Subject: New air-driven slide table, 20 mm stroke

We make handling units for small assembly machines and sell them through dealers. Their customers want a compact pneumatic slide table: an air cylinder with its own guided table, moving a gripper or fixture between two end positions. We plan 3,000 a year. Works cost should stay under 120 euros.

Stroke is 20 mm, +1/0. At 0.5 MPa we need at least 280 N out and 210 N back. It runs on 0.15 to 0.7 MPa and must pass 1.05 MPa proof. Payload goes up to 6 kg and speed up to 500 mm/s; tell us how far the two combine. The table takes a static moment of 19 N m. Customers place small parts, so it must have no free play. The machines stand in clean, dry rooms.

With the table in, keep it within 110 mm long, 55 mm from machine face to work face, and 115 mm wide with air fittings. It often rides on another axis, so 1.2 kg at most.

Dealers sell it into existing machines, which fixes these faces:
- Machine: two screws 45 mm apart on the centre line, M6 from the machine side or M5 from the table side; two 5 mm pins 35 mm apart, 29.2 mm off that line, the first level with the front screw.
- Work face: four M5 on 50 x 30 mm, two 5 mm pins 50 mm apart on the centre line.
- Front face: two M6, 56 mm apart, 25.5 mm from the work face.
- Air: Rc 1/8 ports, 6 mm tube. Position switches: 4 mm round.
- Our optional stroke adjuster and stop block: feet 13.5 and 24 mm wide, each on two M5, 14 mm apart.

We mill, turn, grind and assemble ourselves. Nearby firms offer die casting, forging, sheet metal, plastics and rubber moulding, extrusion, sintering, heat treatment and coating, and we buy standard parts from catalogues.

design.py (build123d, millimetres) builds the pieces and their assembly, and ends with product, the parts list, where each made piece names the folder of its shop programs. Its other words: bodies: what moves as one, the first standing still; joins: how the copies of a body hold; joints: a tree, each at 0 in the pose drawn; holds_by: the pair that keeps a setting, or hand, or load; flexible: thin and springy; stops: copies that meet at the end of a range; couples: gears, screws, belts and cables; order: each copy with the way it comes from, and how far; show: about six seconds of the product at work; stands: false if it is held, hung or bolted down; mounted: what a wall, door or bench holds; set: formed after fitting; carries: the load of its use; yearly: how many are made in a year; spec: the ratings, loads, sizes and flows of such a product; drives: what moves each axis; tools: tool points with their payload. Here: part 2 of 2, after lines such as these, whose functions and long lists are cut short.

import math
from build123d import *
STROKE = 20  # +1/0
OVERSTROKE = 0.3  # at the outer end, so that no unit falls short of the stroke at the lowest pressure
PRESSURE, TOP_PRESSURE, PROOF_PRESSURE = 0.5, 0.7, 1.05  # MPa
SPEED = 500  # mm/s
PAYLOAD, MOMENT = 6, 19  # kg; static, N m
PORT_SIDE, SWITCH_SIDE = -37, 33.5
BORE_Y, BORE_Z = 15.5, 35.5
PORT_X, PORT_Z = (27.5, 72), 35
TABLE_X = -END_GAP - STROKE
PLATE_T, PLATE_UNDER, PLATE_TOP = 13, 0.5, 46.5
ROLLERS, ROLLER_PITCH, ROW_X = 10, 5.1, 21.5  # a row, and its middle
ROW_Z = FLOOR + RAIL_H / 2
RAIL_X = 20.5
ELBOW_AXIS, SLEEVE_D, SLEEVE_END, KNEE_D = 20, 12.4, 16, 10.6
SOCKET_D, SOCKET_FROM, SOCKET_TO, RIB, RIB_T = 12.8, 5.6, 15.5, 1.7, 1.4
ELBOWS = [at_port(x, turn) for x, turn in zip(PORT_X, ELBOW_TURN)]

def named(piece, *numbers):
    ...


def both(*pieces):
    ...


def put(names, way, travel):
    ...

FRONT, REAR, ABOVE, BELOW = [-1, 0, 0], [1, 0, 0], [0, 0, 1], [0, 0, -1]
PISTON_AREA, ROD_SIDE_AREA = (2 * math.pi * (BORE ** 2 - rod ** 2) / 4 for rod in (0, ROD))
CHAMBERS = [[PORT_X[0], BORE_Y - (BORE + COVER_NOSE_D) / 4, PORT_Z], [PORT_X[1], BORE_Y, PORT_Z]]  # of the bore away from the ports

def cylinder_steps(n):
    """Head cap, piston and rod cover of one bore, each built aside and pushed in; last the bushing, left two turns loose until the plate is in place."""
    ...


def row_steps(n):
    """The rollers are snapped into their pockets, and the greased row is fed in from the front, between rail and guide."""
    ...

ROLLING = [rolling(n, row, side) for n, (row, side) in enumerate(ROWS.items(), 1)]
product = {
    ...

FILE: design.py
    # All screws and the outer bushings go in with medium thread locker, which lets go under a key, and is not listed
    # A piston's thread is bonded for good, which also seals it.
    "joins": [["End bumper-1", "End plate-1", "press"], *[[dowel, "Table-1", "press"] for dowel in both("Dowel")], ["Dowel-3", "Body-1", "press"],
              *[[f"Elbow ring-{n}", f"Elbow body-{n}", "press"] for n in (1, 2)],
              *[[f"Piston rod-{n}", f"Piston-{n}", how] for n in (1, 2) for how in ("glue", "stake")], *[[f"Rod bumper-{n}", f"Piston rod-{n}", "press"] for n in (1, 2)]],
    "joints": [
        {"name": "slide", "type": "slide", "on": "body", "moves": "table", "at": [RAIL_X, 0, ROW_Z], "axis": REAR, "range": [-OVERSTROKE, STROKE]},
        *[joint for joints, _ in ROLLING for joint in joints],
        *[{"name": f"{end} swivel", "type": "hinge", "on": "body", "moves": f"{end} elbow", "at": [x, PORT_SIDE, PORT_Z], "axis": [0, -1, 0], "holds_by": [f"Elbow stud-{n}", f"Elbow body-{n}"]}
          for n, end, x in zip((1, 2), ("front", "rear"), PORT_X)],
    ],
    # The plate closes on the body with the full thrust: the machine's guard keeps fingers out.
    "stops": [*[{"joint": "slide", "at": -OVERSTROKE, "between": [f"Rod bumper-{n}", f"Rod cover-{n}"]} for n in (1, 2)],
              {"joint": "slide", "at": STROKE, "between": ["End bumper-1", "Body-1"]}],
    "couples": [couple for _, couples in ROLLING for couple in couples],
    # Supply: air at 0.15 to 0.7 MPa from the machine's 5/2 valve, through 6 mm tube. The rear elbow feeds both rear chambers
    # (314 N out at 0.5 MPa), the front elbow both rod chambers (236 N in). It has no electrics; switches are the user's.
    # Its speed holds for a light load; with the full payload the throttles are set to 220 mm/s (see the ratings).
    "drives": [{"joint": "slide", "by": ["Body-1", "Piston-1"], "rated": round(PRESSURE * PISTON_AREA), "peak": round(TOP_PRESSURE * PISTON_AREA), "speed": SPEED, "brake": False}],
    "tools": [{"on": "Table-1", "at": [RAIL_X, 0, 0], "payload_kg": PAYLOAD}],
    "order": [
        {"put": ["Body-1"]},
        put(["Dowel-3"], BELOW, 10),
        *cylinder_steps(1),
        *cylinder_steps(2),
        # The guide is built and set on the bench, where the rail screws lie open: one hand holds the centre guide in the channel while the other
        # feeds in the rows, the set screws take out the play, then their rail is tightened. It goes on and comes off as one, by the two guide screws:
        # the plate's slots pass over the bushings' necks, and the tongue is pushed against the port side of its seat.
        # Then the outer bushings are tightened from the front, 4 N m against a spanner on the rod's flats, which squeezes their rings.
        {"group": "guide", "steps": [
            {"put": ["Table-1"]},
            put(both("Dowel"), FRONT, 10),
            put(both("Rail"), ABOVE, 15),
            put(named("Rail screw", *range(1, 7)), ABOVE, 20),
            put(["Centre guide-1"], ABOVE, 15),
            *row_steps(1),
            *row_steps(2),
            put(named("Preload screw", 1, 2, 3), [0, 1, 0], 15),
            put(["Guide stopper-1", *named("Rail stopper", 1, 2)], FRONT, 25),
            put(named("Stopper screw", 1, 2, 5, 6), FRONT, 30),
            put(["Guide stopper-2", *named("Rail stopper", 3, 4)], REAR, 10),
            put(named("Stopper screw", 3, 4, 7, 8), REAR, 15),
            {"group": "plate", "steps": [{"put": ["End plate-1"]}, put(["End bumper-1"], REAR, 10)]},
            put(["@plate"], FRONT, 15),
            put(named("Plate screw", 1, 2, 3, 4), FRONT, 25)]},
        put(["@guide"], BELOW, 30),
        put(both("Guide screw"), ABOVE, 40),
        *[put([f"Elbow {part}-{n}" for part in ("stud", "body", "ring", "button")], [0, -1, 0], 15) for n in (1, 2)],
    ],
    "show": [{"move": {"slide": end}, "seconds": seconds} for end in (STROKE, 0) * 3 for seconds in (0.4, 0.6)],
    "mounted": ["Body-1"],
    "stands": False,
    "carries": [{"on": ["Table-1"], "newtons": round(9.81 * PAYLOAD)}],
    "spec": {
        "grams": 1013,
        "mates": [["Body-1", "G1/8"], ["Body-1", "M6"], ["Body-1", "M5"], ["Table-1", "M5"], ["End plate-1", "M6"]],  # the ports are Rc 1/8
        "flows": [{"of": "air", "bar": 10 * TOP_PRESSURE, "in": list((elbow * Pos(SOCKET_FROM, 0, ELBOW_AXIS)).position), "out": chamber, "bore": 3} for elbow, chamber in zip(ELBOWS, CHAMBERS)],
        "work": [{"drive": "slide", "by": "fluid", "out": "slide", "travel": STROKE, "newtons": round(9.81 * PAYLOAD), "rated": round(PRESSURE * ROD_SIDE_AREA)}],
        "loads": [{"in": "Body-1", "bar": 10 * PROOF_PRESSURE},
                  {"on": "End plate-1", "newtons": round(TOP_PRESSURE * PISTON_AREA), "way": REAR, "at": [TABLE_X - PLATE_T, 0, BORE_Z]},
                  {"on": "Table-1", "newtons": round(1000 * MOMENT / (ROW_X - TABLE_X)), "way": ABOVE, "at": [TABLE_X, 0, 0]}],
    },
}
